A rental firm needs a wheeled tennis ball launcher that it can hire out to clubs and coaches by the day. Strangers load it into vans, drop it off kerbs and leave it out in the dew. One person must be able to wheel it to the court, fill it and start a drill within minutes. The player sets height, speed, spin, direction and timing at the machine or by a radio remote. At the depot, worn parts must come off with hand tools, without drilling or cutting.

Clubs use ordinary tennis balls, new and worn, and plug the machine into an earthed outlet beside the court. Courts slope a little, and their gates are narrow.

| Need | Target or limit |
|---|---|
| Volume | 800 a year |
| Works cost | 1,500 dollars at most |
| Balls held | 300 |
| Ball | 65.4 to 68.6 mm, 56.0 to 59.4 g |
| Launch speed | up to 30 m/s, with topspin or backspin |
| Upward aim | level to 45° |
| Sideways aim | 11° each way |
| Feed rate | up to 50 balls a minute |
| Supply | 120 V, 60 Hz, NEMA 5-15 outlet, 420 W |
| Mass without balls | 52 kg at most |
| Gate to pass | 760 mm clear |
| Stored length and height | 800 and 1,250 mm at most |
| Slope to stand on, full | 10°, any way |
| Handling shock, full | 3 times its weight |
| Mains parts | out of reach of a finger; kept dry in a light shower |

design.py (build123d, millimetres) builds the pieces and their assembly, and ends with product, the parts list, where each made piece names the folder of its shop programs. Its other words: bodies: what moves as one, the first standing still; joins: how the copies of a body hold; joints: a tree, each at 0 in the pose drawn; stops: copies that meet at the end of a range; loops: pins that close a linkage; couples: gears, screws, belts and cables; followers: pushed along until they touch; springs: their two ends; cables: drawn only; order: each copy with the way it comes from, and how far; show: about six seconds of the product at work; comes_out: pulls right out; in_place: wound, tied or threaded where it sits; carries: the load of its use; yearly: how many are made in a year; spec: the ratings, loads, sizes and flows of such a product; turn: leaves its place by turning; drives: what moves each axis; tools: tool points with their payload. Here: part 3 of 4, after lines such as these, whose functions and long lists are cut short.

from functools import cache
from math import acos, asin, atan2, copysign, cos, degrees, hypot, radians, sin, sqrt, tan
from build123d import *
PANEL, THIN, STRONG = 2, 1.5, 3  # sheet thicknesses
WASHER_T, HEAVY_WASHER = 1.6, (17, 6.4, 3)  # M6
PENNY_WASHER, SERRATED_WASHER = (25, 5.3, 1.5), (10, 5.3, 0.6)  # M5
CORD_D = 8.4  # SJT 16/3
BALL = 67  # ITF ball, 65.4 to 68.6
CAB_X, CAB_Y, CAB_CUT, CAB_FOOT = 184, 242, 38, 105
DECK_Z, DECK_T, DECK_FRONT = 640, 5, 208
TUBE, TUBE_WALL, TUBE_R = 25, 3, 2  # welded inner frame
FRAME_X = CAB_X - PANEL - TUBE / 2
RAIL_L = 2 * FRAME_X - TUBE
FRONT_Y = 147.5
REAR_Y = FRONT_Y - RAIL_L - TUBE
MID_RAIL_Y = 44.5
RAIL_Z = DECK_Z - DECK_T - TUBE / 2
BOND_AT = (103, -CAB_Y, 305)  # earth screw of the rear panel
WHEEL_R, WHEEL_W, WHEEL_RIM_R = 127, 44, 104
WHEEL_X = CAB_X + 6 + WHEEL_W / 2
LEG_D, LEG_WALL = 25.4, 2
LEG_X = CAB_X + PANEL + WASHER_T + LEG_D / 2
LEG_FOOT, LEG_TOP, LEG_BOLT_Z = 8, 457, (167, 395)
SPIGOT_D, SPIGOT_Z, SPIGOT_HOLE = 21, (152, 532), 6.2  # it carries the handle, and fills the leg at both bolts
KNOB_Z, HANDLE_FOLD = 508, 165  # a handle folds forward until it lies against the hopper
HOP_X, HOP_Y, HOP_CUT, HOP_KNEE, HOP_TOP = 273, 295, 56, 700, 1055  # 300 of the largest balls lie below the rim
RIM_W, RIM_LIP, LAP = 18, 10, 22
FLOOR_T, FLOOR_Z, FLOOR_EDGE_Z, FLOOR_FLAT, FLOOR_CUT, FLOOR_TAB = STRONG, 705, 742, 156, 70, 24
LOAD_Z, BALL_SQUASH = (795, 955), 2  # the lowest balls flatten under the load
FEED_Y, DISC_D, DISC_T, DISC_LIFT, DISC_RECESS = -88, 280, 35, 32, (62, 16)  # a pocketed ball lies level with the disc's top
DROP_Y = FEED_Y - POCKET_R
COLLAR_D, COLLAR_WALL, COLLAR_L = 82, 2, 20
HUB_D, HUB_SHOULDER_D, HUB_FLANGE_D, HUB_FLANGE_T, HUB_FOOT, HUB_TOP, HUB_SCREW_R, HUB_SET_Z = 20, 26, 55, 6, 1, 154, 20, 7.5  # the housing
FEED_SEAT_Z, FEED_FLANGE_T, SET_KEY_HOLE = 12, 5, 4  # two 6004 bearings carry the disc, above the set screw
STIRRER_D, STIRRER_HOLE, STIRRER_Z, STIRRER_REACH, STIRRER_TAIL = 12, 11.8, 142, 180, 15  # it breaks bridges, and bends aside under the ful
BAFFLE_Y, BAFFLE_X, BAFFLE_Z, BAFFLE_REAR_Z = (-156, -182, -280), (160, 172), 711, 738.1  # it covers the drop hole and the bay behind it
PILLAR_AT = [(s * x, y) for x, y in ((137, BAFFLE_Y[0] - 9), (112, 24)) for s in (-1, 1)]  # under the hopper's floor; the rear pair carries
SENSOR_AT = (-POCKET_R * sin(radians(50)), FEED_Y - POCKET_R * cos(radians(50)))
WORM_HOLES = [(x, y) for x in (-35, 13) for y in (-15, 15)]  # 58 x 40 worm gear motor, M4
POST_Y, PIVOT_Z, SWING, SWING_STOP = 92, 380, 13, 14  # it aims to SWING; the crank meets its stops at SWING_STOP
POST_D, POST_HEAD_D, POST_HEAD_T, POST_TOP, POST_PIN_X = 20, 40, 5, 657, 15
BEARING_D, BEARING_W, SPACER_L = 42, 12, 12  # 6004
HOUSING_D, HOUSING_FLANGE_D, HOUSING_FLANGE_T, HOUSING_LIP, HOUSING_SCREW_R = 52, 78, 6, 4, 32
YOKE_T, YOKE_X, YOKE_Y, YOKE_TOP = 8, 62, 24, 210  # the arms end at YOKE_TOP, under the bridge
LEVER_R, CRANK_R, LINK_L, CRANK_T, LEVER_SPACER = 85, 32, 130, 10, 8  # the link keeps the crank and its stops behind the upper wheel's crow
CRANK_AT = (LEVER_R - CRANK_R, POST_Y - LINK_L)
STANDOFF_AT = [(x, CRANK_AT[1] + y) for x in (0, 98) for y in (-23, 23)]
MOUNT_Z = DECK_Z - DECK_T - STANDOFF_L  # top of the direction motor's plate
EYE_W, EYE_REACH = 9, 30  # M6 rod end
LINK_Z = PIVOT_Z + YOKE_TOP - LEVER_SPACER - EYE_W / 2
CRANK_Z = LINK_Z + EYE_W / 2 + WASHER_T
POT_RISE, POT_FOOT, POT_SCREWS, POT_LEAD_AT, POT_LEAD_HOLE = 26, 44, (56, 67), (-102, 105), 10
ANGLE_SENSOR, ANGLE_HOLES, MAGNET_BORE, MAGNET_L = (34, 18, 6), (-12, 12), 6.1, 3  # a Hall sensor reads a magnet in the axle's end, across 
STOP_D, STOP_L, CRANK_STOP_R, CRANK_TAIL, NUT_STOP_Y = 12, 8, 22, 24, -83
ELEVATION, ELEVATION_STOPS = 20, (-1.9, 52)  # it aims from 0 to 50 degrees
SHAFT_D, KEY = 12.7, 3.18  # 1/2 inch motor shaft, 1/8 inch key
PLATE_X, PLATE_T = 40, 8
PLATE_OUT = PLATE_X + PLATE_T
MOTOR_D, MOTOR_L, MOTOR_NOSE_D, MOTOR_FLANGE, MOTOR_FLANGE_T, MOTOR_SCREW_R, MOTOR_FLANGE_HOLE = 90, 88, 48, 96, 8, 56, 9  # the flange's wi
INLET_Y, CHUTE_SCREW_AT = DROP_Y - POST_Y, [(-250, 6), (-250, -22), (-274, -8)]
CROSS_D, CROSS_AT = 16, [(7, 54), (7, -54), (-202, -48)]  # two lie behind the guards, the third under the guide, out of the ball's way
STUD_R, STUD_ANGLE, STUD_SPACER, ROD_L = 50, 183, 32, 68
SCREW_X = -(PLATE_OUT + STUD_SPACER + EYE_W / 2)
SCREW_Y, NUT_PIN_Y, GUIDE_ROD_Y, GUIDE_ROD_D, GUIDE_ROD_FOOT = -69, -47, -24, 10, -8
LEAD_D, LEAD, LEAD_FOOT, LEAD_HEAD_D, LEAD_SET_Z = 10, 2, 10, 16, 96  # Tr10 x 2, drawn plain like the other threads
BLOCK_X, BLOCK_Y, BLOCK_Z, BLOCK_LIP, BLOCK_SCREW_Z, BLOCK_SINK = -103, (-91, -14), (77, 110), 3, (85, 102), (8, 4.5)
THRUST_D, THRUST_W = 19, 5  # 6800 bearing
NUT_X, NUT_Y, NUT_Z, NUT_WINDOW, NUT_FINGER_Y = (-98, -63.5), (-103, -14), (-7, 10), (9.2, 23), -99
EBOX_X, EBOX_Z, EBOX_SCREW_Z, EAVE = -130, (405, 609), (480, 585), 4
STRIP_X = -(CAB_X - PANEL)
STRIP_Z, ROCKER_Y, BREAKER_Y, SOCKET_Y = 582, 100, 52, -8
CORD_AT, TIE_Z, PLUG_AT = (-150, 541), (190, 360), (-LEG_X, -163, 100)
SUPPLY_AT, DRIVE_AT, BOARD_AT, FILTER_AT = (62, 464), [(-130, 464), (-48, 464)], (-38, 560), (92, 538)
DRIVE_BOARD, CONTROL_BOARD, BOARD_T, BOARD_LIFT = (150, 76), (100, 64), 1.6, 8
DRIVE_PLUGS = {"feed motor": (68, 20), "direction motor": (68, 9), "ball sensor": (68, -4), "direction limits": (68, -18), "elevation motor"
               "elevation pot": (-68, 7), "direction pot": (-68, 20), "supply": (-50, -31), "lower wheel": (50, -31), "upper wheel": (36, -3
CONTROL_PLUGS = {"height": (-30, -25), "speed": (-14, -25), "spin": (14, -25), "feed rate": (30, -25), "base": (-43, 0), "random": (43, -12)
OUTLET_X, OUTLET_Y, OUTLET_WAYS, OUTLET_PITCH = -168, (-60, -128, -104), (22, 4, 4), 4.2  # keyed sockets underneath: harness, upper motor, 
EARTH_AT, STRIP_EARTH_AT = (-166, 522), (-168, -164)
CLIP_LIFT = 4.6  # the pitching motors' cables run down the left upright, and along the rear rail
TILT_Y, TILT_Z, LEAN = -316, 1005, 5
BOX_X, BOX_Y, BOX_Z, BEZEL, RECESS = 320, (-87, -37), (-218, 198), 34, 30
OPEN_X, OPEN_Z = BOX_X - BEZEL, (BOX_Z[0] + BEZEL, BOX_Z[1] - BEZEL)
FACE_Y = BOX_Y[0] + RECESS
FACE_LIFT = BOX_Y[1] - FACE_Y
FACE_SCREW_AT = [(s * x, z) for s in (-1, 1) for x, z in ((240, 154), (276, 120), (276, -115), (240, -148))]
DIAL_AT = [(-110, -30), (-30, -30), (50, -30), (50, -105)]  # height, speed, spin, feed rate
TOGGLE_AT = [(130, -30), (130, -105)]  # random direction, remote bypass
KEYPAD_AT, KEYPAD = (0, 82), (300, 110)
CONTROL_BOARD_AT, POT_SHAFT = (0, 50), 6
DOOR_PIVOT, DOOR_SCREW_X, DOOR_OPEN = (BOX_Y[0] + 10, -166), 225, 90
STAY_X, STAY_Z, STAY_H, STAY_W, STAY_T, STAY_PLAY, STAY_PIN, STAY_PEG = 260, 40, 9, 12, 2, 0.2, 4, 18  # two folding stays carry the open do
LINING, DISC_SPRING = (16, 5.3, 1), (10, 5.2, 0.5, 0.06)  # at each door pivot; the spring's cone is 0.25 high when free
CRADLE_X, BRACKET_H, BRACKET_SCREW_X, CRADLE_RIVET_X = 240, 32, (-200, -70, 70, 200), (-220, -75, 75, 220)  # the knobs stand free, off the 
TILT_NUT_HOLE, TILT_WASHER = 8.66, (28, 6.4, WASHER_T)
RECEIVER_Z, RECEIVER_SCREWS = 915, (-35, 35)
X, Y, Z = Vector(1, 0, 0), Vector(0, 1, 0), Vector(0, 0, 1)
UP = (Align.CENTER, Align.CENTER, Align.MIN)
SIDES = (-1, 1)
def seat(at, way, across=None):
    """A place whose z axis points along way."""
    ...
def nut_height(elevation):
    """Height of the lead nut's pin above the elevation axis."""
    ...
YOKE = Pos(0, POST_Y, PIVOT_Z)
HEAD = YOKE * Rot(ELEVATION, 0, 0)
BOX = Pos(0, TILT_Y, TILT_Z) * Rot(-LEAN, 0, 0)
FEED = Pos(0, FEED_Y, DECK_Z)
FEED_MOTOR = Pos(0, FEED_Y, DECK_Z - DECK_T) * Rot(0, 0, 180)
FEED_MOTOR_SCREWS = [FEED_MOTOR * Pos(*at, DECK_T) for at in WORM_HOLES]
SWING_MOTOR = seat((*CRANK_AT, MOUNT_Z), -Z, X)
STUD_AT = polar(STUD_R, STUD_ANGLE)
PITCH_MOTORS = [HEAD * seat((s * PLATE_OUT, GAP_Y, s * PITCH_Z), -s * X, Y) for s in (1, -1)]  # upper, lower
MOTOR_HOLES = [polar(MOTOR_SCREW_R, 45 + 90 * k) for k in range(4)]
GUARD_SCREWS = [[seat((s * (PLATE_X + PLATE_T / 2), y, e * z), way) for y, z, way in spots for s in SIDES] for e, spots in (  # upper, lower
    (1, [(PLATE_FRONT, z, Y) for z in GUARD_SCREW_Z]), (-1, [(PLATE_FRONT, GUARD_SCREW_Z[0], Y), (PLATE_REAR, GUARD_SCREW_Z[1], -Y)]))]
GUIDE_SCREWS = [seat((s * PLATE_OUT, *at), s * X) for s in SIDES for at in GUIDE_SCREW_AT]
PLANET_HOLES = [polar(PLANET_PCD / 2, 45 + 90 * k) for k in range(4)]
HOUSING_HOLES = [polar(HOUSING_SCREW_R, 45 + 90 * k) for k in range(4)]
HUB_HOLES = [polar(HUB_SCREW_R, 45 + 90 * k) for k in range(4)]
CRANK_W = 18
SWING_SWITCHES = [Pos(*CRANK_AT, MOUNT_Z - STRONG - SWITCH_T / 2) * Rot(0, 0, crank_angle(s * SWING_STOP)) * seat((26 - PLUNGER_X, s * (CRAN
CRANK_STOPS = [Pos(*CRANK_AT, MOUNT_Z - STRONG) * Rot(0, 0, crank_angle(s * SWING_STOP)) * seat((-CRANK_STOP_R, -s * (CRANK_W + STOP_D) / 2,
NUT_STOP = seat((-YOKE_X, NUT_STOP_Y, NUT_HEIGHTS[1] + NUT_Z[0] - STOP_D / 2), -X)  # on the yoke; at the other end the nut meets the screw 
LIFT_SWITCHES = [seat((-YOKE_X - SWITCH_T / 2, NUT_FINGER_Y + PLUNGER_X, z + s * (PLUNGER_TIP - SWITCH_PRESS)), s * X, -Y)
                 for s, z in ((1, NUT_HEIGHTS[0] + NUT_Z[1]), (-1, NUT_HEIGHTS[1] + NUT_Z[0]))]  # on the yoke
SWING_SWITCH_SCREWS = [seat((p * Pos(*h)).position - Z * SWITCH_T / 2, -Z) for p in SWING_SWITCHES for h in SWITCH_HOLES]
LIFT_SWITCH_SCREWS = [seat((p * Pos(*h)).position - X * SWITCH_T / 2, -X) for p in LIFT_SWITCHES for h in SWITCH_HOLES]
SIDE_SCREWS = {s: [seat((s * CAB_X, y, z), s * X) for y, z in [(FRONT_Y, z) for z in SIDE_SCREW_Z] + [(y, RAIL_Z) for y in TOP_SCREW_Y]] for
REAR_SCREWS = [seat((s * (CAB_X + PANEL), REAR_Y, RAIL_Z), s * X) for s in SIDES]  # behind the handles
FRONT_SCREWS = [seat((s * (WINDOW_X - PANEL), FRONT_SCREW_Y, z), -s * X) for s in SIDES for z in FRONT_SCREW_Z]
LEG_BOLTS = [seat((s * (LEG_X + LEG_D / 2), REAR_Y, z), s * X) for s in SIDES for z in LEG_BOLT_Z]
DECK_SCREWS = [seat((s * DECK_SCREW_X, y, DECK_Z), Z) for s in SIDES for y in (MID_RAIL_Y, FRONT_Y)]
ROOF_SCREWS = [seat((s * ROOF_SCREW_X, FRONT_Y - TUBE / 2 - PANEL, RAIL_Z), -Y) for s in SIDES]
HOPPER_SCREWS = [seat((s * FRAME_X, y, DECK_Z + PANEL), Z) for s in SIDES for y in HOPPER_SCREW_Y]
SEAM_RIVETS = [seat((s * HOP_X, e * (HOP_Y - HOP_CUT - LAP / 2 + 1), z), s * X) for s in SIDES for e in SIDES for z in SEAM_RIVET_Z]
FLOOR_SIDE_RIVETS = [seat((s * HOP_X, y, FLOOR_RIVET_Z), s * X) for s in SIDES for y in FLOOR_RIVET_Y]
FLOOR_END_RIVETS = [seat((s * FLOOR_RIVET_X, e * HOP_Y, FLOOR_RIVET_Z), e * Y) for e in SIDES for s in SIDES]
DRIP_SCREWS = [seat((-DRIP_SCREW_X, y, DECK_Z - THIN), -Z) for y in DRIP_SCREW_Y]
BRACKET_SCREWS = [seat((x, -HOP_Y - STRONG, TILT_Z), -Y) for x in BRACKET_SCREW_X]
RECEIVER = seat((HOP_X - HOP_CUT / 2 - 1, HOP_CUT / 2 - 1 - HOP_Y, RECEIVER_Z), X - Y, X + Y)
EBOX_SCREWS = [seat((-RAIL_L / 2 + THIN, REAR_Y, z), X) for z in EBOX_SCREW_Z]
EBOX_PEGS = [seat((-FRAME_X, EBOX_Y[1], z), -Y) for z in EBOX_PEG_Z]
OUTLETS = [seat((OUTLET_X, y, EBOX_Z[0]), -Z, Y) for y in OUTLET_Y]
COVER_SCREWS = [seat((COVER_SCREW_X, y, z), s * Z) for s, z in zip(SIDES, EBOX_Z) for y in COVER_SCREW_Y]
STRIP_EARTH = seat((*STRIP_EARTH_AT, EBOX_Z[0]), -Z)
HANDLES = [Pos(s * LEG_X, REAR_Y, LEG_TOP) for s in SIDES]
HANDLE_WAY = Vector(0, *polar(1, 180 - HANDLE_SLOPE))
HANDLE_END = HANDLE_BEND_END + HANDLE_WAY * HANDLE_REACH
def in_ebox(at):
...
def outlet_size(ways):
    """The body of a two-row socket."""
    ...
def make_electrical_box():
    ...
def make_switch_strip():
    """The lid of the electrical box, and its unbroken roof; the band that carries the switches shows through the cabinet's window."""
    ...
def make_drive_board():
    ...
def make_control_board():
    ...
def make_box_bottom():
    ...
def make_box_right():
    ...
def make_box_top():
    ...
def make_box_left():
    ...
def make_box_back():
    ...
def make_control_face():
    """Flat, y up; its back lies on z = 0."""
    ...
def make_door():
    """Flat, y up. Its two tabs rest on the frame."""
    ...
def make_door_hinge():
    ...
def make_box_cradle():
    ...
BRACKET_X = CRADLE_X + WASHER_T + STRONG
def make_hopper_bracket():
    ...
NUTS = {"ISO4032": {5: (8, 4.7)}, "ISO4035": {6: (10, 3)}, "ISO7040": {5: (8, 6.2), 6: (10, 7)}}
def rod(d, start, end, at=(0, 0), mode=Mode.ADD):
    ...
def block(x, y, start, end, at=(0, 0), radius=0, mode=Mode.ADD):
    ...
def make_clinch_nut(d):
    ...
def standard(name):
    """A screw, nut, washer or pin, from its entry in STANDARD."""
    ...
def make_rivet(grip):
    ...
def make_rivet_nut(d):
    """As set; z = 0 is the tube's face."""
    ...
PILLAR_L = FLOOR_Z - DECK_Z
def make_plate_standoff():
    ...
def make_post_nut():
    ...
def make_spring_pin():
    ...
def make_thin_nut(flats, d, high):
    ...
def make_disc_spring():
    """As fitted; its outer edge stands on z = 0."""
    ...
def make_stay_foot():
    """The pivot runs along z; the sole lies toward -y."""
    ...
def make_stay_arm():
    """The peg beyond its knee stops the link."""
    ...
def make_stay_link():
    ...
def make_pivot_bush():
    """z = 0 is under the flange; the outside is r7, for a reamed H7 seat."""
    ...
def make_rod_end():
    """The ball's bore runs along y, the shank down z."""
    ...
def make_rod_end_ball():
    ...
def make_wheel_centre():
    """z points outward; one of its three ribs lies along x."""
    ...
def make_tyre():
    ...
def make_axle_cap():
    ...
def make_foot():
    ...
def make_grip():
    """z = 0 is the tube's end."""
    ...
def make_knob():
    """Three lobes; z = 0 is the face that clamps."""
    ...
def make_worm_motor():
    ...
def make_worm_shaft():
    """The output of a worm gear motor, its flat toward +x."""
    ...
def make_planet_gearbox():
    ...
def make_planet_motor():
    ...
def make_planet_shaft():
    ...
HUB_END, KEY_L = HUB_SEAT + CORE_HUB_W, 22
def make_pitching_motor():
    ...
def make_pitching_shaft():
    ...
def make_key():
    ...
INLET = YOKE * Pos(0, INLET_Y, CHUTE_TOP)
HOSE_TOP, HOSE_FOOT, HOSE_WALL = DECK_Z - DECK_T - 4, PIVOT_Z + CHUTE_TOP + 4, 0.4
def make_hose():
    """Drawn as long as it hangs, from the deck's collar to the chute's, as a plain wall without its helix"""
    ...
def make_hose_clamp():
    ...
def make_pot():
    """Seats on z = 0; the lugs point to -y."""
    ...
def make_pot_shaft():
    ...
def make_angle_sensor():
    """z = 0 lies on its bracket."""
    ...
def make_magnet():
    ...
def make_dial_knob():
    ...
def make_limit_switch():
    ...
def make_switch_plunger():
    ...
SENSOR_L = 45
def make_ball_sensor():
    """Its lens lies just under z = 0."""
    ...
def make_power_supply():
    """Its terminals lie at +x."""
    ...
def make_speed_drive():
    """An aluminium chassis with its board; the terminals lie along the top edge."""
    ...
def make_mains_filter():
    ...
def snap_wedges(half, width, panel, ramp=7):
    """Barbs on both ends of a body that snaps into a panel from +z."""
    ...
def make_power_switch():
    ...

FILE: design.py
def make_power_rocker():
    with BuildPart() as rocker:
        with BuildSketch(Plane.XZ):
            Polygon((-13.3, -2.5), (13.3, 1), (12.6, 6.2), (0, 2.5), (-13.6, 2.5), align=None)
        extrude(amount=10.1, both=True)
        with Locations(seat((0, 0, 1.1), Y)):
            Cylinder(0.6, 21.3)
    return rocker.part


def make_breaker():
    """z = 0 is the panel's front."""
    with BuildPart() as breaker:
        block(29, 14, -THIN - 26, -THIN)
        rod(12, -THIN, 6)
        rod(7, 6, 10)
        for x in (-8, 8):
            block(0.8, 6.3, -THIN - 34, -THIN - 26, (x, 0))
    return breaker.part

def make_socket():
    with BuildPart() as socket:
        block(18, 22, 0, 1.5, radius=1)
        block(14.8, 18.8, -18, 0)
        snap_wedges(7.5, 8, THIN)
        block(9.8, 6.8, -11, 1.5, mode=Mode.SUBTRACT)
        block(11, 3.4, -10.5, -3, mode=Mode.SUBTRACT)  # the plug latches here
    return socket.part


OUTLET_IN, OUTLET_OUT = 12, 18


def make_outlet(ways):
    x, y = outlet_size(ways)
    with BuildPart() as socket:
        block(x + 4, y + 3, 0, 1.5, radius=1)
        block(x, y, -OUTLET_IN, 0)
        snap_wedges(x / 2 + 0.1, 6, THIN)
        block(x - 3, y - 3, -8, 1.5, mode=Mode.SUBTRACT)
        block(x - 1.8, 3.4, -7.5, -3, mode=Mode.SUBTRACT)  # the plug latches here
    return socket.part


def make_outlet_plug(ways):
    x, y = outlet_size(ways)
    with BuildPart() as plug:
        block(x - 3.2, y - 3.2, -8, OUTLET_OUT, radius=0.5)
        snap_wedges(x / 2 - 1.6, 3, 3, 4.5)
    return plug.part


PLUG_OUT = 12


def make_control_plug():
    with BuildPart() as plug:
        block(9.6, 6.6, -11, PLUG_OUT, radius=0.5)
        snap_wedges(4.8, 3, 3)
    return plug.part


GLAND_OUT, GLAND_DROP = 12, 9


def make_cord_gland():
    """A snap-in elbow that grips the cord; the cord leaves toward -y."""
    with BuildPart() as gland:
        rod(16, -10, 0)
        snap_wedges(8.1, 3, THIN)
        rod(20, 0, GLAND_OUT)
        with Locations((0, 0, GLAND_OUT)):
            Sphere(10)
        with Locations(seat((0, 0, GLAND_OUT), -Y)):
            Cylinder(9, GLAND_DROP, align=UP)
            Cylinder(CORD_D / 2, GLAND_DROP, align=UP, mode=Mode.SUBTRACT)
        rod(10, -10, GLAND_OUT, mode=Mode.SUBTRACT)
    return gland.part


TIE_REACH = (LEG_D + CORD_D) / 2 + 0.1
CORD_Y = REAR_Y + TIE_REACH
PLUG_LEAN, PLUG_TAIL = CORD_Y - PLUG_AT[1], 110


def make_mains_plug():
    """NEMA 5-15P, with its cord as far as the first tie; z = 0 is its face."""
    with BuildPart() as plug:
        with BuildSketch(Plane.XY, Plane.XY.offset(8)):
            RectangleRounded(26, 27, 8)
        with BuildSketch(Plane.XY.offset(28)):
            RectangleRounded(15, 13, 5)
        loft(ruled=True)
        rod(11, 28, 46)
        with BuildLine() as cord:
            FilletPolyline((0, 0, 46), (0, 0, 54), (0, PLUG_LEAN, 80), (0, PLUG_LEAN, PLUG_TAIL), radius=30)
        with BuildSketch(Plane.XY.offset(46)):
            Circle(CORD_D / 2)
        sweep(path=cord.line)
        for s in SIDES:
            block(1.5, 6.35, -17.5, 0, (s * 6.35, 5.2))
        rod(4.75, -20.6, 0, (0, -6.7))
    return plug.part


def make_cable_tie():
    """Round a leg and the cord in front of it."""
    with BuildPart() as tie:
        with BuildSketch() as loop:
            Circle(LEG_D / 2)
            with Locations((0, TIE_REACH)):
                Circle(CORD_D / 2 + 0.1)
            lean = (LEG_D / 2 - CORD_D / 2 - 0.1) / TIE_REACH
            side = [(r * sqrt(1 - lean**2), y + r * lean) for r, y in ((LEG_D / 2, 0), (CORD_D / 2 + 0.1, TIE_REACH))]
            Polygon(*side, *[(-x, y) for x, y in side[::-1]], align=None)
            inside = loop.sketch
            offset(amount=1.2)
            add(inside, mode=Mode.SUBTRACT)
        extrude(amount=4.8)
    return tie.part


def make_grommet(hole, bore, panel):
    r, lip = hole / 2, 0.08 * hole
    with BuildPart() as grommet:
        turned([(bore / 2, 2.2), (r + lip / 2, 2.2), (r + lip, 0), (r, 0), (r, -panel), (r + lip, -panel), (r + lip / 2, -panel - 2.2), (bore / 2, -panel - 2.2)])
    return grommet.part


def make_cable_clip():
    """The cable runs along y."""
    with BuildPart() as clip:
        block(19, 19, 0, 1.2, radius=2)
        with Locations(seat((0, 0, CLIP_LIFT), Y)):
            Cylinder(4.3, 8)
            Cylinder(3.05, 8, mode=Mode.SUBTRACT)
        block(3, 8, CLIP_LIFT, 10, mode=Mode.SUBTRACT)
    return clip.part


def make_toggle():
    with BuildPart() as toggle:
        block(13, 8, -13, -PANEL)
        block(10, 0.8, -18, -13)
        rod(6, -PANEL, 5)
        rod(3, 5, 14.7)
    return toggle.part


def make_keypad():
    with BuildPart() as keypad:
        block(*KEYPAD, 0, 0.8, radius=5)
        with BuildSketch(Plane.XY.offset(0.8)):
            with Locations((0, -28)), GridLocations(38, 0, 7, 1):  # the seven directions
                RectangleRounded(28, 28, 5)
            with Locations((0, 24)), GridLocations(76, 0, 4, 1):
                RectangleRounded(44, 28, 5)
        extrude(amount=0.6)
    return keypad.part


def make_receiver():
    with BuildPart() as receiver:
        block(50, 100, 0, 20, radius=5)
        fillet(receiver.faces().sort_by(Axis.Z)[-1].edges(), 2)
        with Locations(seat((12, 50, 10), Y)):
            Cylinder(4.5, 14, align=UP)
            Cylinder(2.5, 85, align=UP)  # antenna
        holes(4, [Pos(0, y) for y in RECEIVER_SCREWS], 8)
    return receiver.part


def make_balls():
    """A full load. The layers under the top one are drawn as one body"""
    pitch, row, room = BALL + 3, BALL - 5, RIM_W + PANEL + 2
    spots = [((i + j % 2 / 2) * pitch, j * row) for j in range(-3, 4) for i in range(-3, 3 + (j + 1) % 2)]
    lowest = split(Pos(0, 0, BALL / 2 - BALL_SQUASH) * Sphere(BALL / 2), Plane.XY)
    with BuildPart() as load:
        extrude(sketch(Plane.XY.offset(LOAD_Z[0]), octagon(HOP_X - room, HOP_Y - room, HOP_CUT, LOAD_Z[0])), LOAD_Z[1] - LOAD_Z[0])
        for k, along in ((2, 0.35), (4, 0.2), (4, 0.8), (6, 0.65)):  # on the side and front wings, beyond the stirrer
            a, b, c = FLOOR_INNER[k], FLOOR_INNER[k + 1], (FLOOR_OUTER[k] + FLOOR_OUTER[k + 1]) / 2
            up, out = (c - a).cross(b - a).normalized(), (b - a).cross(Z).normalized()
            foot = a + (b - a) * along + (out * out.dot(c - a) + Z * (c - a).Z) * 0.7
            add(seat(foot + up * FLOOR_T, up) * lowest)
        with Locations(*[(x, y, LOAD_Z[1] + 12) for x, y in spots], (-pitch / 2, row / 3, LOAD_Z[1] + 64)):
            Sphere(BALL / 2)
    return load.part


# ---------------------------------------------------------------- where the moving parts stand
FLIP = Rot(180, 0, 0)
CRANK = Pos(*CRANK_AT, CRANK_Z)
CRANK_PIN, LEVER_PIN = Vector(LEVER_R, CRANK_AT[1], LINK_Z), Vector(LEVER_R, POST_Y, LINK_Z)
SCREW_AXIS = YOKE * Pos(SCREW_X, SCREW_Y)
LIFT_MOTOR = SCREW_AXIS * seat((0, 0, BLOCK_Z[1]), -Z, -X)
NUT = YOKE * Pos(SCREW_X, NUT_PIN_Y, nut_height(ELEVATION))
STUD = HEAD * Pos(SCREW_X, *STUD_AT)
TILT_WAY = (NUT.position - STUD.position).normalized()
ROD_ENDS = [seat(CRANK_PIN, -Y, X), seat(LEVER_PIN, Y, X), seat(NUT.position, TILT_WAY, TILT_WAY.cross(X)), seat(STUD.position, -TILT_WAY, TILT_WAY.cross(X))]
POT_BRACKETS = [Pos(0, POST_Y, DECK_Z), YOKE * seat((YOKE_X, 0, 0), X, Z)]  # direction, elevation
ANGLE_SENSORS = [p * Pos(0, 0, POT_RISE - PANEL) for p in POT_BRACKETS]
PIVOTS = [HEAD * seat((s * PLATE_OUT, 0, 0), s * X, Y) for s in SIDES]
STOPS = CRANK_STOPS + [YOKE * NUT_STOP]
CHUTE_SCREWS = [YOKE * seat((-YOKE_X, *at), -X) for at in CHUTE_SCREW_AT]
DIAL_POTS = [BOX * on_face(at) for at in DIAL_AT]
BEARINGS = [Pos(0, POST_Y, DECK_Z + HOUSING_FLANGE_T - BEARING_W - k * (BEARING_W + SPACER_L)) for k in (1, 0)]  # lower, upper
SWITCHES = SWING_SWITCHES + [YOKE * p for p in LIFT_SWITCHES]
ROAD_WHEELS = [seat((s * WHEEL_X, FRONT_Y, WHEEL_R), s * X, Z) for s in SIDES]
LEGS = [Pos(s * LEG_X, REAR_Y) for s in SIDES]
LEG_NUTS = [seat((s * (FRAME_X + TUBE / 2), REAR_Y, z), s * X) for s in SIDES for z in LEG_BOLT_Z]
HANDLE_KNOBS = [seat((s * (LEG_X + LEG_D / 2), REAR_Y, KNOB_Z), s * X, Z) for s in SIDES]
PILLAR_TOPS = [Pos(*at, FLOOR_Z + FLOOR_T) for at in PILLAR_AT]
FEED_BEARINGS = [FEED * Pos(0, 0, FEED_SEAT_Z + k * BEARING_W) for k in (0, 1)]
HOUSING_SCREWS = [Pos(x, POST_Y + y, DECK_Z + HOUSING_FLANGE_T) for x, y in HOUSING_HOLES]
MOTOR_SCREWS = [p * Pos(*at, -MOTOR_FLANGE_T) * FLIP for p in PITCH_MOTORS for at in MOTOR_HOLES]
EARTH_SCREWS = [in_ebox(EARTH_AT) * Pos(0, 0, -THIN) * FLIP, seat(BOND_AT, -Y), STRIP_EARTH]
EARTH_WASHERS = [p * Pos(0, 0, -t) * FLIP for p, t in zip(EARTH_SCREWS, (THIN, PANEL, THIN))]
RIVET_NUTS = [(p * Pos(0, 0, -t), tube) for screws, t, tubes in (  # each with the tube that it is set in
    *[(SIDE_SCREWS[s], PANEL, [f"Front upright-{n}"] * 2 + [f"Top rail-{n}"] * 3) for n, s in enumerate(SIDES, 1)],
    (REAR_SCREWS, 2 * PANEL, ["Top rail-1", "Top rail-2"]), (HOPPER_SCREWS, DECK_T + PANEL, ["Top rail-1"] * 3 + ["Top rail-2"] * 3),
    (DECK_SCREWS, DECK_T, ["Deck rail-1", "Deck rail-2"] * 2), (ROOF_SCREWS, PANEL, ["Deck rail-2"] * 2),
    (EBOX_SCREWS, THIN, ["Rear upright-1"] * 2), (EBOX_PEGS, 0, ["Front upright-1"] * 2)) for p, tube in zip(screws, tubes)]
SOCKETS = [on_strip(SOCKET_Y)] + [BOX * p for p in BOX_SOCKETS]
DOOR = BOX * seat((0, BOX_Y[0], 0), -Y, X)
DOOR_PIVOTS = [BOX * seat((s * OPEN_X, *DOOR_PIVOT), s * X) for s in SIDES]
PIVOT_SPRINGS = [p * Pos(0, 0, -LINING[2] - PANEL) * FLIP for p in DOOR_PIVOTS]
TILT_CLAMPS = [BOX * seat((s * CRADLE_X, 0, 0), s * X, Z) for s in SIDES]
SENSOR = Pos(*SENSOR_AT, DECK_Z)
CLIPS = [seat((s * RAIL_L / 2, REAR_Y, z), -s * X, Y) for s, z in ((-1, 250), (1, 230), (1, 340))] + [seat((x, REAR_Y, WHEEL_R + TUBE / 2), Z, Y) for x in (-90, 90)]
CLIP_X, CLIP_Z = RAIL_L / 2 - CLIP_LIFT, WHEEL_R + TUBE / 2 + CLIP_LIFT

if __name__ == "__main__":
    assembly = Compound(children=[
        *[Pos(s * FRAME_X, FRONT_Y) * Rot(0, 0, 90 - 90 * s) * make_front_upright() for s in SIDES],  # Front upright
        *[Pos(s * FRAME_X, REAR_Y) * Rot(0, 0, 90 - 90 * s) * make_rear_upright() for s in SIDES],  # Rear upright
        *[Pos(s * FRAME_X, 0, RAIL_Z) * make_top_rail() for s in SIDES],  # Top rail
        *[Pos(0, y, RAIL_Z) * make_deck_rail() for y in (MID_RAIL_Y, FRONT_Y)],  # Deck rail
        *[Pos(0, (FRONT_Y + REAR_Y) / 2, WHEEL_R) * Rot(0, 0, 90 * k) * Pos(0, FRAME_X) * make_bottom_rail() for k in range(4)],  # Bottom rail
        *[p * make_rivet_nut(5) for p, _ in RIVET_NUTS],  # Rivet nut
        *[p * make_rivet_nut(6) for p in LEG_NUTS],  # Leg nut
        Pos(0, 0, DECK_Z - DECK_T) * make_deck(),  # Deck-1
        *[p * make_collar() for p in (Pos(0, DROP_Y, DECK_Z - DECK_T - COLLAR_L), INLET)],  # Collar
        *[p * standard("Deck screw") for p in DECK_SCREWS],  # Deck screw
        make_left_panel(),  # Left panel-1
        make_right_panel(),  # Right panel-1
        make_rear_panel(),  # Rear panel-1
        make_front_panel(),  # Front panel-1
        make_window_roof(),  # Window roof-1
        *[p * standard("Side screw") for s in SIDES for p in SIDE_SCREWS[s]],  # Side screw
        *[p * standard("Roof screw") for p in ROOF_SCREWS],  # Roof screw
        *[p * standard("Rear screw") for p in REAR_SCREWS],  # Rear screw
        *[p * standard("Front screw") for p in FRONT_SCREWS],  # Front screw
        *[p * Pos(0, 0, -2 * PANEL) * FLIP * standard("Front nut") for p in FRONT_SCREWS],  # Front nut
        *[Rot(0, 0, 90 - 90 * s) * make_hopper_side() for s in SIDES],  # Hopper side
        make_hopper_front(),  # Hopper front-1
        make_hopper_rear(),  # Hopper rear-1
        make_hopper_floor(),  # Hopper floor-1
        *[p * standard("Hopper screw") for p in HOPPER_SCREWS],  # Hopper screw
        *[p * make_rivet(2 * PANEL) for p in SEAM_RIVETS],  # Seam rivet
        *[p * make_rivet(PANEL + FLOOR_T) for p in FLOOR_SIDE_RIVETS + FLOOR_END_RIVETS],  # Floor rivet
        Pos(0, 0, DECK_Z - THIN) * make_drip_strip(),  # Drip strip-1
        *[p * standard("Drip screw") for p in DRIP_SCREWS],  # Drip screw
        *[p * Pos(0, 0, -THIN - PANEL) * FLIP * standard("Drip nut") for p in DRIP_SCREWS],  # Drip nut
        # running gear
        seat((0, FRONT_Y, WHEEL_R), X) * make_axle(),  # Axle-1
        *[p * Pos(0, 0, CAB_X - WHEEL_X) * ring(24, 13, 5.7) for p in ROAD_WHEELS],  # Axle spacer
        *[p * make_wheel_centre() for p in ROAD_WHEELS],  # Wheel centre
        *[p * make_tyre() for p in ROAD_WHEELS],  # Tyre
        *[p * Pos(0, 0, WHEEL_W / 2 + 0.3) * make_axle_cap() for p in ROAD_WHEELS],  # Axle cap
        *[p * make_leg() for p in LEGS],  # Leg
        *[p * make_foot() for p in LEGS],  # Foot
        *[p * Pos(0, 0, SPIGOT_Z[0]) * make_spigot() for p in LEGS],  # Spigot
        *[p * standard("Leg bolt") for p in LEG_BOLTS],  # Leg bolt
        *[p * Pos(0, 0, -LEG_D - WASHER_T) * standard("Leg washer") for p in LEG_BOLTS],  # Leg washer
        HANDLES[0] * make_left_handle(),  # Left handle-1
        HANDLES[1] * make_right_handle(),  # Right handle-1
        *[p * seat(HANDLE_END, HANDLE_WAY) * make_grip() for p in HANDLES],  # Grip
        *[p * make_knob() for p in HANDLE_KNOBS + [p * Pos(0, 0, BRACKET_X - CRADLE_X) for p in TILT_CLAMPS]],  # Knob
        # feeder
        FEED_MOTOR * make_worm_motor(),  # Feed motor-1
        FEED_MOTOR * make_worm_shaft(),  # Feed motor shaft-1
        *[p * standard("Feed motor screw") for p in FEED_MOTOR_SCREWS],  # Feed motor screw
        FEED * make_feed_housing(),  # Feed housing-1
        *[FEED * Pos(*at, FEED_FLANGE_T) * standard("Feed housing screw") for at in HOUSING_HOLES],  # Feed housing screw
        *[p * ring(BEARING_D, 27.2, BEARING_W) for p in FEED_BEARINGS],  # Feed bearing outer
        *[p * ring(27, HUB_D, BEARING_W) for p in FEED_BEARINGS],  # Feed bearing inner
        FEED * make_feed_hub(),  # Feed hub-1
        FEED * seat((1 - HUB_D / 2, 0, HUB_SET_Z), -X) * standard("Hub set screw"),  # Hub set screw-1
        FEED * Pos(0, 0, DISC_LIFT) * make_feed_disc(),  # Feed disc-1
        *[FEED * Pos(*at, DISC_LIFT + DISC_T) * standard("Disc screw") for at in HUB_HOLES],  # Disc screw
        *[Pos(*at, DECK_Z) * make_thin_nut(10, 6, PILLAR_L) for at in PILLAR_AT],  # Floor pillar
        *[p * standard("Pillar screw") for p in [Pos(*at, DECK_Z - DECK_T) * FLIP for at in PILLAR_AT] + PILLAR_TOPS[2:] + [Pos(*at, BAFFLE_Z + STRONG) for at in PILLAR_AT[:2]]],  # Pillar screw
        *[p * ring(*HEAVY_WASHER) for p in PILLAR_TOPS[:2]],  # Baffle washer
        make_feed_baffle(),  # Feed baffle-1
        FEED * seat((0, 0, STIRRER_Z), Y) * make_stirrer(),  # Stirrer-1
        SENSOR * make_ball_sensor(),  # Ball sensor-1
        SENSOR * Pos(0, 0, -DECK_T) * FLIP * make_thin_nut(15, 12, 2.5),  # Sensor nut-1
        Pos(0, DROP_Y, HOSE_FOOT) * make_hose(),  # Hose-1
        *[p * Rot(0, 0, 180) * make_hose_clamp() for p in (Pos(0, DROP_Y, HOSE_TOP - 8), INLET * Pos(0, 0, 12))],  # Hose clamp
        # direction axis
        Pos(0, POST_Y, DECK_Z + HOUSING_FLANGE_T) * make_post_housing(),  # Post housing-1
        *[p * ring(*PENNY_WASHER) for p in HOUSING_SCREWS],  # Housing washer
        *[p * Pos(0, 0, PENNY_WASHER[2]) * standard("Housing screw") for p in HOUSING_SCREWS],  # Housing screw
        *[p * ring(BEARING_D, 27.2, BEARING_W) for p in BEARINGS],  # Post bearing outer
        *[p * ring(27, POST_D, BEARING_W) for p in BEARINGS],  # Post bearing inner
        BEARINGS[1] * Pos(0, 0, -SPACER_L) * make_outer_spacer(),  # Outer spacer-1
        *[p * Pos(0, 0, -SPACER_L) * make_inner_spacer() for p in BEARINGS],  # Inner spacer
        Pos(0, POST_Y, POST_FOOT) * make_post(),  # Post-1
        BEARINGS[1] * Pos(0, 0, BEARING_W) * make_post_nut(),  # Post nut-1
        YOKE * make_left_arm(),  # Left arm-1
        YOKE * make_right_arm(),  # Right arm-1
        YOKE * Pos(0, 0, YOKE_TOP) * make_yoke_bridge(),  # Yoke bridge-1
        Pos(POST_PIN_X, POST_Y, POST_FOOT - POST_HEAD_T + 0.5) * make_spring_pin(),  # Post pin-1
        *[Pos(*at, MOUNT_Z) * make_plate_standoff() for at in STANDOFF_AT],  # Plate standoff
        Pos(0, 0, MOUNT_Z - STRONG) * make_direction_plate(),  # Direction plate-1
        *[Pos(*at, MOUNT_Z - STRONG) * FLIP * standard("Direction plate screw") for at in STANDOFF_AT],  # Direction plate screw
        SWING_MOTOR * make_worm_motor(),  # Direction motor-1
        SWING_MOTOR * Rot(0, 0, 90) * make_worm_shaft(),  # Direction motor shaft-1
        *[SWING_MOTOR * Pos(*at, STRONG) * standard("Direction motor screw") for at in WORM_HOLES],  # Direction motor screw
        CRANK * make_crank(),  # Crank-1
        CRANK * seat((0, -CRANK_W / 2, CRANK_T / 2), -Y) * standard("Crank set screw"),  # Crank set screw-1
        Pos(CRANK_PIN + Z * EYE_W / 2) * standard("Crank washer"),  # Crank washer-1
        seat(CRANK_PIN - Z * EYE_W / 2, -Z) * standard("Crank screw"),  # Crank screw-1
        Pos(LEVER_PIN + Z * EYE_W / 2) * ring(12, 6.4, LEVER_SPACER),  # Lever spacer-1
        seat(LEVER_PIN - Z * EYE_W / 2, -Z) * standard("Lever screw"),  # Lever screw-1
        *[p * make_rod_end() for p in ROD_ENDS],  # Rod end
        *[p * make_rod_end_ball() for p in ROD_ENDS],  # Rod end ball
        *[p * Pos(0, 0, -EYE_REACH) * FLIP * standard("Rod nut") for p in ROD_ENDS],  # Rod nut
        ROD_ENDS[0] * Pos(0, 0, 10 - EYE_REACH) * standard("Direction rod"),  # Direction rod-1
        ROD_ENDS[2] * Pos(0, 0, 10 - EYE_REACH) * standard("Tilt rod"),  # Tilt rod-1
        *[p * make_limit_switch() for p in SWITCHES],  # Limit switch
        *[p * make_switch_plunger() for p in SWITCHES],  # Switch plunger
        *[p * standard("Switch screw") for p in SWING_SWITCH_SCREWS + [YOKE * p for p in LIFT_SWITCH_SCREWS]],  # Switch screw
        *[p * make_pot_bracket() for p in POT_BRACKETS],  # Pot bracket
        *[p * Pos(x, 0, PANEL) * standard("Pot bracket screw") for p in POT_BRACKETS for x in POT_SCREWS],  # Pot bracket screw
        *[p * make_angle_sensor() for p in ANGLE_SENSORS],  # Angle sensor
        *[p * Pos(x, 0, PANEL) * standard("Sensor screw") for p in ANGLE_SENSORS for x in ANGLE_HOLES],  # Sensor screw
        *[p * make_magnet() for p in (Pos(0, POST_Y, POST_TOP), PIVOTS[1] * Pos(0, 0, PIN_END))],  # Magnet
        *[p * ring(STOP_D, 6.4, STOP_L) for p in STOPS],  # Stop
        *[p * Pos(0, 0, STOP_L) * standard("Stop screw") for p in STOPS],  # Stop screw
        *[p * make_pot() for p in DIAL_POTS],  # Potentiometer
        *[p * make_pot_shaft() for p in DIAL_POTS],  # Potentiometer shaft
        *[p * Pos(0, 0, PANEL) * make_thin_nut(10, 7, 2.5) for p in DIAL_POTS],  # Potentiometer nut
        # elevation drive
        SCREW_AXIS * Pos(0, 0, BLOCK_Z[0]) * make_screw_block(),  # Screw block-1
        *[YOKE * seat((BLOCK_X, NUT_PIN_Y, z), -X) * standard("Block screw") for z in BLOCK_SCREW_Z],  # Block screw
        SCREW_AXIS * Pos(0, 0, LEAD_SEAT - THRUST_W) * ring(THRUST_D, 13.1, THRUST_W),  # Screw bearing outer-1
        SCREW_AXIS * Pos(0, 0, LEAD_SEAT - THRUST_W) * ring(12.9, LEAD_D, THRUST_W),  # Screw bearing inner-1
        SCREW_AXIS * make_lead_screw(),  # Lead screw-1
        SCREW_AXIS * seat((-8, 0, LEAD_SET_Z), -X) * standard("Lead set screw"),  # Lead set screw-1
        LIFT_MOTOR * make_planet_gearbox(),  # Elevation gearbox-1
        LIFT_MOTOR * make_planet_motor(),  # Elevation motor-1
        LIFT_MOTOR * make_planet_shaft(),  # Elevation motor shaft-1
        *[SCREW_AXIS * Pos(*at, BLOCK_Z[0] + BLOCK_SINK[1]) * FLIP * standard("Elevation motor screw") for at in PLANET_HOLES],  # Elevation motor screw
        YOKE * Pos(SCREW_X, GUIDE_ROD_Y, GUIDE_ROD_FOOT) * standard("Guide rod"),  # Guide rod-1
        NUT * make_lead_nut(),  # Lead nut-1
        NUT * seat((NUT_X[0] - SCREW_X, 0, 0), -X) * standard("Nut screw"),  # Nut screw-1
        STUD * seat((EYE_W / 2, 0, 0), X) * ring(12, 6.4, STUD_SPACER),  # Stud spacer-1
        STUD * seat((-EYE_W / 2, 0, 0), -X) * standard("Stud screw"),  # Stud screw-1
        *[YOKE * seat((s * YOKE_X, 0, 0), -s * X) * make_pivot_bush() for s in SIDES],  # Pivot bush
        *[p * make_pivot_pin() for p in PIVOTS],  # Pivot pin
        *[YOKE * seat((x, 0, 0), X, Y) * make_chute_side() for x in (-PLATE_X - PANEL, PLATE_X)],  # Chute side
        YOKE * make_chute_back(),  # Chute back-1
        *[p * Pos(0, 0, PLATE_X - YOKE_X) * standard("Chute standoff") for p in CHUTE_SCREWS],  # Chute standoff
        *[p * standard("Chute screw") for p in CHUTE_SCREWS],  # Chute screw
        # pitching head
        *[HEAD * seat((x, 0, 0), X, Y) * make_motor_plate() for x in (-PLATE_OUT, PLATE_X)],  # Motor plate
        *[HEAD * seat((0, *at), X) * make_cross_spacer() for at in CROSS_AT],  # Cross spacer
        *[HEAD * seat((s * PLATE_OUT, *at), s * X) * standard("Cross screw") for s in SIDES for at in CROSS_AT],  # Cross screw
        *[p * make_pitching_motor() for p in PITCH_MOTORS],  # Pitching motor
        *[p * make_pitching_shaft() for p in PITCH_MOTORS],  # Pitching shaft
        *[p * ring(*HEAVY_WASHER) for p in MOTOR_SCREWS],  # Pitching motor washer
        *[p * Pos(0, 0, HEAVY_WASHER[2]) * standard("Pitching motor screw") for p in MOTOR_SCREWS],  # Pitching motor screw

        *[p * Pos(SHAFT_D / 2 - 0.05, 0, PLATE_OUT) * make_key() for p in PITCH_MOTORS],  # Key
        *[p * Pos(0, 0, PLATE_OUT) * make_wheel_core() for p in PITCH_MOTORS],  # Wheel core
        *[p * Pos(0, 0, PLATE_OUT) * make_tread() for p in PITCH_MOTORS],  # Tread
        *[p * Pos(0, 0, HUB_END) * ring(*HEAVY_WASHER) for p in PITCH_MOTORS],  # Wheel washer
        *[p * Pos(0, 0, HUB_END + HEAVY_WASHER[2]) * standard("Wheel screw") for p in PITCH_MOTORS],  # Wheel screw
        HEAD * make_upper_guard(),  # Upper guard-1
        HEAD * make_lower_guard(),  # Lower guard-1
        *[HEAD * p * Pos(0, 0, THIN) * standard("Guard screw") for screws in GUARD_SCREWS for p in screws],  # Guard screw
        HEAD * make_ball_guide(),  # Ball guide-1
        *[HEAD * p * standard("Guide screw") for p in GUIDE_SCREWS],  # Guide screw
        *[HEAD * p * Pos(0, 0, -PLATE_T - PANEL) * FLIP * standard("Guide nut") for p in GUIDE_SCREWS],  # Guide nut
        # electrical box
        make_electrical_box(),  # Electrical box-1
        make_switch_strip(),  # Switch strip-1
        *[p * standard("Box screw") for p in EBOX_SCREWS],  # Box screw
        *[p * Pos(0, 0, -2 * THIN) * FLIP * standard("Strip nut") for p in COVER_SCREWS],  # Strip nut
        *[p * standard("Strip screw") for p in COVER_SCREWS],  # Strip screw
        in_ebox(SUPPLY_AT) * make_power_supply(),  # Power supply-1
        *[in_ebox(at) * make_speed_drive() for at in DRIVE_AT],  # Speed drive
        in_ebox(FILTER_AT) * make_mains_filter(),  # Mains filter-1
        *[p * standard("Unit screw") for p in UNIT_SCREWS],  # Unit screw
        *[p * standard("Board standoff") for p in DRIVE_STANDOFFS + [BOX * p for p in CONTROL_STANDOFFS]],  # Board standoff
        *[p * Pos(0, 0, BOARD_LIFT + BOARD_T) * standard("Board screw") for p in DRIVE_STANDOFFS + [BOX * p for p in CONTROL_STANDOFFS]],  # Board screw
        in_ebox(BOARD_AT) * Pos(0, 0, BOARD_LIFT - THIN) * make_drive_board(),  # Drive board-1
        *[p * standard("Box peg") for p in EBOX_PEGS],  # Box peg
        OUTLETS[0] * make_outlet(OUTLET_WAYS[0]),  # Harness socket-1
        OUTLETS[0] * make_outlet_plug(OUTLET_WAYS[0]),  # Harness plug-1
        *[p * make_outlet(OUTLET_WAYS[1]) for p in OUTLETS[1:]],  # Motor socket
        *[p * make_outlet_plug(OUTLET_WAYS[1]) for p in OUTLETS[1:]],  # Motor plug
        Pos(*POT_LEAD_AT, DECK_Z) * make_grommet(POT_LEAD_HOLE, 5, DECK_T),  # Deck grommet-1
        *[p * make_cable_clip() for p in CLIPS],  # Cable clip
        *[p * standard("Earth screw") for p in EARTH_SCREWS],  # Earth screw
        *[p * ring(*SERRATED_WASHER) for p in EARTH_WASHERS],  # Earth washer
        *[p * Pos(0, 0, SERRATED_WASHER[2]) * standard("Earth nut") for p in EARTH_WASHERS],  # Earth nut
        on_strip(ROCKER_Y) * make_power_switch(),  # Power switch-1
        on_strip(ROCKER_Y) * make_power_rocker(),  # Power rocker-1
        on_strip(BREAKER_Y) * make_breaker(),  # Breaker-1
        on_strip(BREAKER_Y) * make_thin_nut(14, 12, 2.5),  # Breaker nut-1
        *[p * make_socket() for p in SOCKETS],  # Socket
        *[p * make_control_plug() for p in SOCKETS],  # Control plug
        on_strip(*CORD_AT) * make_cord_gland(),  # Cord gland-1
        Pos(*PLUG_AT) * make_mains_plug(),  # Mains plug-1
        LEGS[0] * Pos(0, 0, TIE_Z[0]) * make_cable_tie(),  # Orange tie-1
        LEGS[0] * Pos(0, 0, TIE_Z[1]) * make_cable_tie(),  # Cable tie-1
        # control box
        Pos(0, TILT_Y, TILT_Z) * make_hopper_bracket(),  # Hopper bracket-1
        *[p * standard("Bracket screw") for p in BRACKET_SCREWS],  # Bracket screw
        *[p * Pos(0, 0, -STRONG - PANEL) * FLIP * standard("Bracket nut") for p in BRACKET_SCREWS],  # Bracket nut
        BOX * make_box_cradle(),  # Box cradle-1
        *[p * Pos(0, 0, -STRONG) * FLIP * make_clinch_nut(6) for p in TILT_CLAMPS],  # Tilt nut
        *[p * ring(*TILT_WASHER) for p in TILT_CLAMPS],  # Friction washer
        BOX * make_box_back(),  # Box back-1
        BOX * make_box_bottom(),  # Box bottom-1
        BOX * make_box_right(),  # Box right-1
        BOX * make_box_top(),  # Box top-1
        BOX * make_box_left(),  # Box left-1
        *[BOX * p * make_rivet(STRONG + THIN) for p in CRADLE_RIVETS],  # Cradle rivet
        *[BOX * on_face(at, -FACE_LIFT) * standard("Face standoff") for at in FACE_SCREW_AT],  # Face standoff
        BOX * on_face(CONTROL_BOARD_AT, BOARD_LIFT - FACE_LIFT) * make_control_board(),  # Control board-1
        BOX * on_face((0, 0)) * make_control_face(),  # Control face-1
        *[BOX * on_face(at, PANEL) * standard("Face screw") for at in FACE_SCREW_AT],  # Face screw
        *[p * Pos(0, 0, PANEL + 1.5) * make_dial_knob() for p in DIAL_POTS],  # Dial knob
        *[BOX * on_face(at, PANEL) * make_toggle() for at in TOGGLE_AT],  # Toggle switch
        *[BOX * on_face(at, PANEL) * make_thin_nut(8, 6, 1.6) for at in TOGGLE_AT],  # Toggle nut
        BOX * on_face(KEYPAD_AT, PANEL) * make_keypad(),  # Keypad-1
        DOOR * make_door(),  # Door-1
        BOX * make_door_hinge(),  # Door hinge-1
        *[DOOR * Pos(s * DOOR_SCREW_X, DOOR_PIVOT[1], -PANEL) * FLIP * standard("Door nut") for s in SIDES],  # Door nut
        *[DOOR * Pos(s * DOOR_SCREW_X, DOOR_PIVOT[1], THIN) * standard("Door screw") for s in SIDES],  # Door screw
        *[p * Pos(0, 0, THIN) * standard("Door pivot nut") for p in DOOR_PIVOTS],  # Door pivot nut
        *[p * FLIP * ring(*LINING) for p in DOOR_PIVOTS],  # Pivot lining
        *[p * make_disc_spring() for p in PIVOT_SPRINGS],  # Disc spring
        *[p * Pos(0, 0, sum(DISC_SPRING[2:])) * standard("Door pivot") for p in PIVOT_SPRINGS],  # Door pivot
        *[BOX * p * make_stay_foot() for p in STAY_FEET],  # Stay foot
        *[BOX * p * make_stay_arm() for p in STAY_ARMS],  # Stay arm
        *[BOX * p * make_stay_link() for p in STAY_LINKS],  # Stay link
        *[BOX * p * Pos(0, 0, STAY_T) * standard("Stay screw") for p in STAY_SCREWS],  # Stay screw
        *[BOX * p * Pos(0, 0, -PANEL) * FLIP * standard("Stay nut") for p in STAY_SCREWS],  # Stay nut
        RECEIVER * make_receiver(),  # Receiver-1
        *[RECEIVER * Pos(0, y, -PANEL) * FLIP * standard("Receiver screw") for y in RECEIVER_SCREWS],  # Receiver screw
        make_balls(),  # Balls-1
    ])


# ---------------------------------------------------------------- the product
def of(name, *numbers):
    return [f"{name}-{n}" for n in numbers]


def first(name, count):
    return of(name, *range(1, count + 1))


def one(*names):
    return [f"{name}-1" for name in names]


def xyz(v):
    return [round(c, 3) for c in Vector(v)]


def several(names):
    return [names] if isinstance(names, str) else list(names)


def made(names, material, finish, **more):
    return {name: {"folder": name.lower().replace(" ", "_"), "material": material, "finish": finish, **more} for name in several(names)}


def bought(names, what, material, finish, grams, *threads, **more):
    return {name: {"bought": what, "material": material, "finish": finish, "grams": grams, **({"threads": list(threads)} if threads else {}), **more} for name in several(names)}


def thread(d, pitch, start, end, at=(0, 0), male=False):
    return {"male": male, "d": d, "pitch": pitch, "from": xyz((*at, start)), "to": xyz((*at, end))}


def hinge(name, on, moves, place, axis, **more):
    return {"name": name, "type": "hinge", "on": on, "moves": moves, "at": xyz(place), "axis": xyz(axis), **more}


def put(copies, way, travel=80):
    return {"put": several(copies), "from": xyz(way), "travel": travel}


def way_of(place):
    return place.z_axis.direction


def each(name, places, start=1, turn=1, travel=80):
    """Steps that bring in copies along their own axes; those that come the same way go in together."""
    steps = {}
    for n, place in enumerate(places, start):
        steps.setdefault(tuple(xyz(way_of(place) * turn)), []).append(f"{name}-{n}")
    return [put(copies, way, travel) for way, copies in steps.items()]


def group(name, base, *steps):
    return {"group": name, "steps": [{"put": several(base)}, *steps]}


def link(name, bar, ends, way):
    """A threaded rod with a lock nut and a rod end at each end; way points to the first."""
    return group(name, bar, *[step for n, s in zip(ends, (1, -1)) for step in (put(f"Rod nut-{n}", way * s), put([f"Rod end-{n}", f"Rod end ball-{n}"], way * s))])


def pot_steps(n, place):
    return [put([f"Potentiometer-{n}", f"Potentiometer shaft-{n}"], -way_of(place), 25), put(f"Potentiometer nut-{n}", way_of(place), 20)]


def earth_steps(n):
    way = way_of(EARTH_SCREWS[n - 1])
    return [put(f"Earth screw-{n}", way), put(f"Earth washer-{n}", -way, 20), put(f"Earth nut-{n}", -way, 20)]


def lead(d, finish, *runs):
    """A cable. Each run is a body and the corners that the cable rounds on it; between runs it hangs free."""
    through = []
    for body, *corners in runs:
        points = [p.position if isinstance(p, Location) else Vector(p) for p in corners]
        ways = [(b - a).normalized() for a, b in zip(points, points[1:])]
        through.append([body, xyz(points[0]), xyz(ways[0])])
        for p, a, b in zip(points[1:], ways, ways[1:]):
            back = 3.4 * d * tan(radians(a.get_angle(b) / 2))
            through += [[body, xyz(p - a * back), xyz(a)], [body, xyz(p + b * back), xyz(b)]]
        through.append([body, xyz(points[-1]), xyz(ways[-1])])
    return {"d": d, "finish": finish + " rubber", "through": through}


def inside(y, z, h):
    """A point in the electrical box, h above its back."""
    return EBOX_X - THIN - h, y, z


def harness_pin(plug, z):
    """Where a plug's lead stands in the harness socket's row, at height z."""
    return OUTLET_X, OUTLET_Y[0] + 6 * (HARNESS.index(plug) - 3.5), z


def from_harness(plug, z):
    """Out of the harness plug, under the electrical box and up its back as far as z."""
    _, y, end = harness_pin(plug, EBOX_Z[0] - OUTLET_OUT)
    return (OUTLET_X, y, end), (OUTLET_X, y, end - 20), (RISER_X, y, end - 20), (RISER_X, y, z)


def at_plug(plug, h):
    return in_ebox(BOARD_AT) * Pos(*DRIVE_PLUGS[plug], h)


def on(frame, *points):
    return [frame * Pos(*p) for p in points]


def behind_face(plug, *corners):
    """Out of a side-entry plug on the control board's edge, and along (x, z) corners."""
    at = Vector(*CONTROL_PLUGS[plug])
    out = X * copysign(1, at.X) if abs(at.X) > 40 else Y * copysign(1, at.Y)
    return on(BOX, *[(x, FACE_Y + 7, z) for x, z, *_ in (*[Vector(*CONTROL_BOARD_AT) + at + out * step for step in (6, 20)], *corners)])


def to_socket(x):
    """Down the back of the control box and up into a socket."""
    y, z = sum(BOX_Y) / 2, BOX_Z[0] - PLUG_OUT
    return on(BOX, (x, BOX_Y[1] + 11, -50), (x, BOX_Y[1] + 11, z - 18), (x, y, z - 18), (x, y, z))


EARTH_H, SENSOR_H = SERRATED_WASHER[2] + NUTS["ISO4032"][5][1], POT_RISE - PANEL - ANGLE_SENSOR[2] / 2  # the earth leads' ring tags are left out
HARNESS = ("feed motor", "ball sensor", "direction limits", "direction motor", "elevation limits", "elevation motor", "elevation pot", "direction pot")
RISER_X, OUTLET_TOP, MOTOR_GLAND = EBOX_X + 6, EBOX_Z[0] + OUTLET_IN, [(-62, 0, -76), (1 - MOTOR_D / 2, 0, -76)]
# Rails: 120 V mains (cord, 6 A breaker, two-pole rocker, filter), which the rocker cuts for every drive; 0 to 90 V, 3 A from each speed
# drive; 24 V 4.5 A from the power supply; 5 V 0.5 A from the drive board's converter. Mains terminals wear insulated receptacles.
# Each pitching motor (1.9 A) has a thermal cut-out, a three-core cable with earth, and a speed drive that trips after 2 s at its limit.
# The drive board gives each drive 0 to 5 V and a run line, both low at reset or with a plug out, and reads its fault line.
# The feed and direction motors (0.6 A) and the elevation motor (2.8 A) have H-bridges on the drive board, limited to 1.2, 1.2 and 2 A.
# An open limit switch or a broken lead blocks its bridge that way. Both angle sensors and the ball sensor go to inputs of the drive board.
# Their three-way plugs differ in pitch, so that none fits a header of another kind: ball sensor (24 V) JST XH, limit switches JST PH, angle sensors (5 V) JST ZH.
# The disc starts once the wheels are at speed; if no ball passes for a turn's time it backs up a pocket, and after three tries it stops.
# The control board takes 5 V and a serial pair from the drive board, and reads the dials, toggles, keypad and receiver. No brakes, no fan.
CABLES = [
    lead(CORD_D, "black", ("frame", (-LEG_X, CORD_Y, PLUG_AT[2] + PLUG_TAIL), (-LEG_X, CORD_Y, 420), (STRIP_X - GLAND_OUT, CORD_AT[0], 500), (STRIP_X - GLAND_OUT, CORD_AT[0], CORD_AT[1] - GLAND_DROP))),
    lead(2.4, "black", ("frame", inside(-152, 543, 41), inside(-152, 543, 30), inside(-152, 562, 30), inside(30, 562, 25), inside(44, 579, 19))),  # live to the breaker
    lead(2.4, "black", ("frame", inside(60, 585, 19), inside(66, 600, 22), inside(100, 602, 28), inside(100, 590.6, 28))),  # and on to the rocker
    lead(2.4, "white", ("frame", inside(-150, 540, 41), inside(-150, 540, 27), inside(-150, 558, 27), inside(100, 558, 28), inside(100, 573.4, 28))),  # neutral
    lead(2.4, "green", ("frame", inside(-154, 540, 41), inside(-154, 540, 24), inside(-166, 526, 18), inside(-166, 526, EARTH_H))),  # earth
    lead(2.4, "black", ("frame", inside(90, 590.6, 28), inside(90, 601, 34), inside(120, 601, 42), inside(120, 546, 42), inside(107, 546, 29))),  # rocker to filter
    lead(2.4, "white", ("frame", inside(90, 573.4, 28), inside(90, 560, 36), inside(107, 530, 42), inside(107, 530, 29))),
    lead(2.4, "black", ("frame", inside(77, 546, 29), inside(77, 546, 44), inside(7, 480, 44), inside(7, 480, 17))),  # filter to supply
    lead(2.4, "white", ("frame", inside(77, 530, 29), inside(77, 530, 40), inside(7, 471, 40), inside(7, 471, 17))),
    lead(2.4, "green", ("frame", inside(-170, 522, EARTH_H), inside(-170, 522, 40), inside(-150, 461, 40), inside(7, 461, 40), inside(7, 461, 17))),
    *[lead(2.4, colour, ("frame", inside(3, z, 17), inside(3, z, h), inside(y, 492, h), inside(y, 492, 22))) for colour, z, h, y in (("black", 480, 36, -22), ("white", 471, 40, -31))],  # to the speed drives
    *[lead(2.4, colour, ("frame", inside(y, 495, 22), inside(y, 495, h), inside(y - 82, 495, h), inside(y - 82, 495, 22))) for colour, h, y in (("black", 36, -22), ("white", 40, -31))],
    lead(4, "red", ("frame", inside(7, 433, 17), inside(7, 433, 45), inside(12, 529, 45), at_plug("supply", 9))),
    *[lead(3, "grey", ("frame", at_plug(plug, 9), at_plug(plug, 45), inside(y, 492, 45), inside(y, 492, 22))) for plug, y in (("lower wheel", -128), ("upper wheel", -46))],
    lead(3, "grey", ("frame", at_plug("control box", 9), at_plug("control box", 20), inside(SOCKET_Y, STRIP_Z, 20), inside(SOCKET_Y, STRIP_Z, 32.5))),
    lead(2.4, "green", ("frame", inside(-162, 522, EARTH_H), inside(-162, 522, 44), inside(-164, 440, 44), EARTH_WASHERS[2] * Pos(3.5, 0, EARTH_H))),  # earths the strip
    *[lead(2.4, "grey", ("frame", at_plug(plug, 9), at_plug(plug, 26), harness_pin(plug, 512), harness_pin(plug, OUTLET_TOP))) for plug in HARNESS],
    *[lead(4, "black", ("frame", inside(y, 492, 22), inside(y, 492, 42), (OUTLET_X, outlet, 446), (OUTLET_X, outlet, OUTLET_TOP))) for y, outlet in zip((-66, -143), OUTLET_Y[1:])],
    lead(2.4, "green", ("frame", (EBOX_X + 3.5, *EARTH_AT), (-112, *EARTH_AT), (-112, -235, EARTH_AT[1]), (135, -235, EARTH_AT[1]), (135, -234, BOND_AT[2]), (BOND_AT[0] + 2.5, -233, BOND_AT[2]))),  # earths the cabinet
    # both motor cables and the head's earth lead reach the head in loops, long enough for the furthest aim
    lead(6, "black", ("frame", OUTLETS[2] * Pos(0, 0, OUTLET_OUT), (OUTLET_X, OUTLET_Y[2], 340)), ("frame", (OUTLET_X, -140, 245), (OUTLET_X, -132, 210)), ("head", *on(PITCH_MOTORS[1], *MOTOR_GLAND))),
    lead(6, "black", ("frame", OUTLETS[1] * Pos(0, 0, OUTLET_OUT), (OUTLET_X, OUTLET_Y[1], 365), (-CLIP_X + 2, REAR_Y + 20, 320), (-CLIP_X, REAR_Y, 290), (-CLIP_X, REAR_Y, CLIP_Z), (CLIP_X, REAR_Y, CLIP_Z), (CLIP_X, REAR_Y, 370)),
         ("frame", (142, -215, 425), (139, -215, 435)), ("frame", (124, -182, 470), (122, -172, 470)), ("head", *on(PITCH_MOTORS[0], *MOTOR_GLAND))),
    lead(4, "black", ("frame", *from_harness("feed motor", 618.5), (-70, -122, 618.5), (118, -122, 618.5), (118, FEED_Y - 10, 618.5), (98, FEED_Y - 10, 618.5))),
    lead(4, "black", ("frame", *from_harness("direction motor", 616.5), (-75, -40, 616.5), (-47, CRANK_AT[1] - 10, 616.5))),
    lead(3, "grey", ("frame", *from_harness("ball sensor", 575), (*SENSOR_AT, 575), (*SENSOR_AT, DECK_Z - SENSOR_L))),
    lead(3, "grey", ("frame", *from_harness("direction limits", 587), (-60, -118, 587), (118, -118, 587), SWING_SWITCHES[0] * Pos(21.8, 1.5))),
    lead(3, "grey", ("frame", *on(SWING_SWITCHES[0], (21.8, -4.5), (48, -4.5)), *on(SWING_SWITCHES[1], (48, -4.5), (21.8, -4.5)))),
    lead(3, "grey", ("frame", *from_harness("direction pot", 593), (RISER_X, POT_LEAD_AT[1], 593), (*POT_LEAD_AT, 593), (*POT_LEAD_AT, DECK_Z + SENSOR_H), (-ANGLE_SENSOR[0] / 2, POST_Y, DECK_Z + SENSOR_H))),
    lead(4, "black", ("frame", *from_harness("elevation motor", 602), (RISER_X, 84, 602), (-92, 90, 606)), ("yoke", *on(YOKE, (-48, -12, 221), (-48, SCREW_Y, 222), (SCREW_X + 14, SCREW_Y, 222)))),
    lead(3, "grey", ("frame", *from_harness("elevation limits", 606), (RISER_X, 94, 606), (-90, 96, 606)), ("yoke", *on(YOKE, (-42, -8, 221), (-42, -34, 221), (-57, -60, 200), (-57, -150, 135), (-67, -150, 96)), YOKE * LIFT_SWITCHES[0] * Pos(21.8, -4.5))),
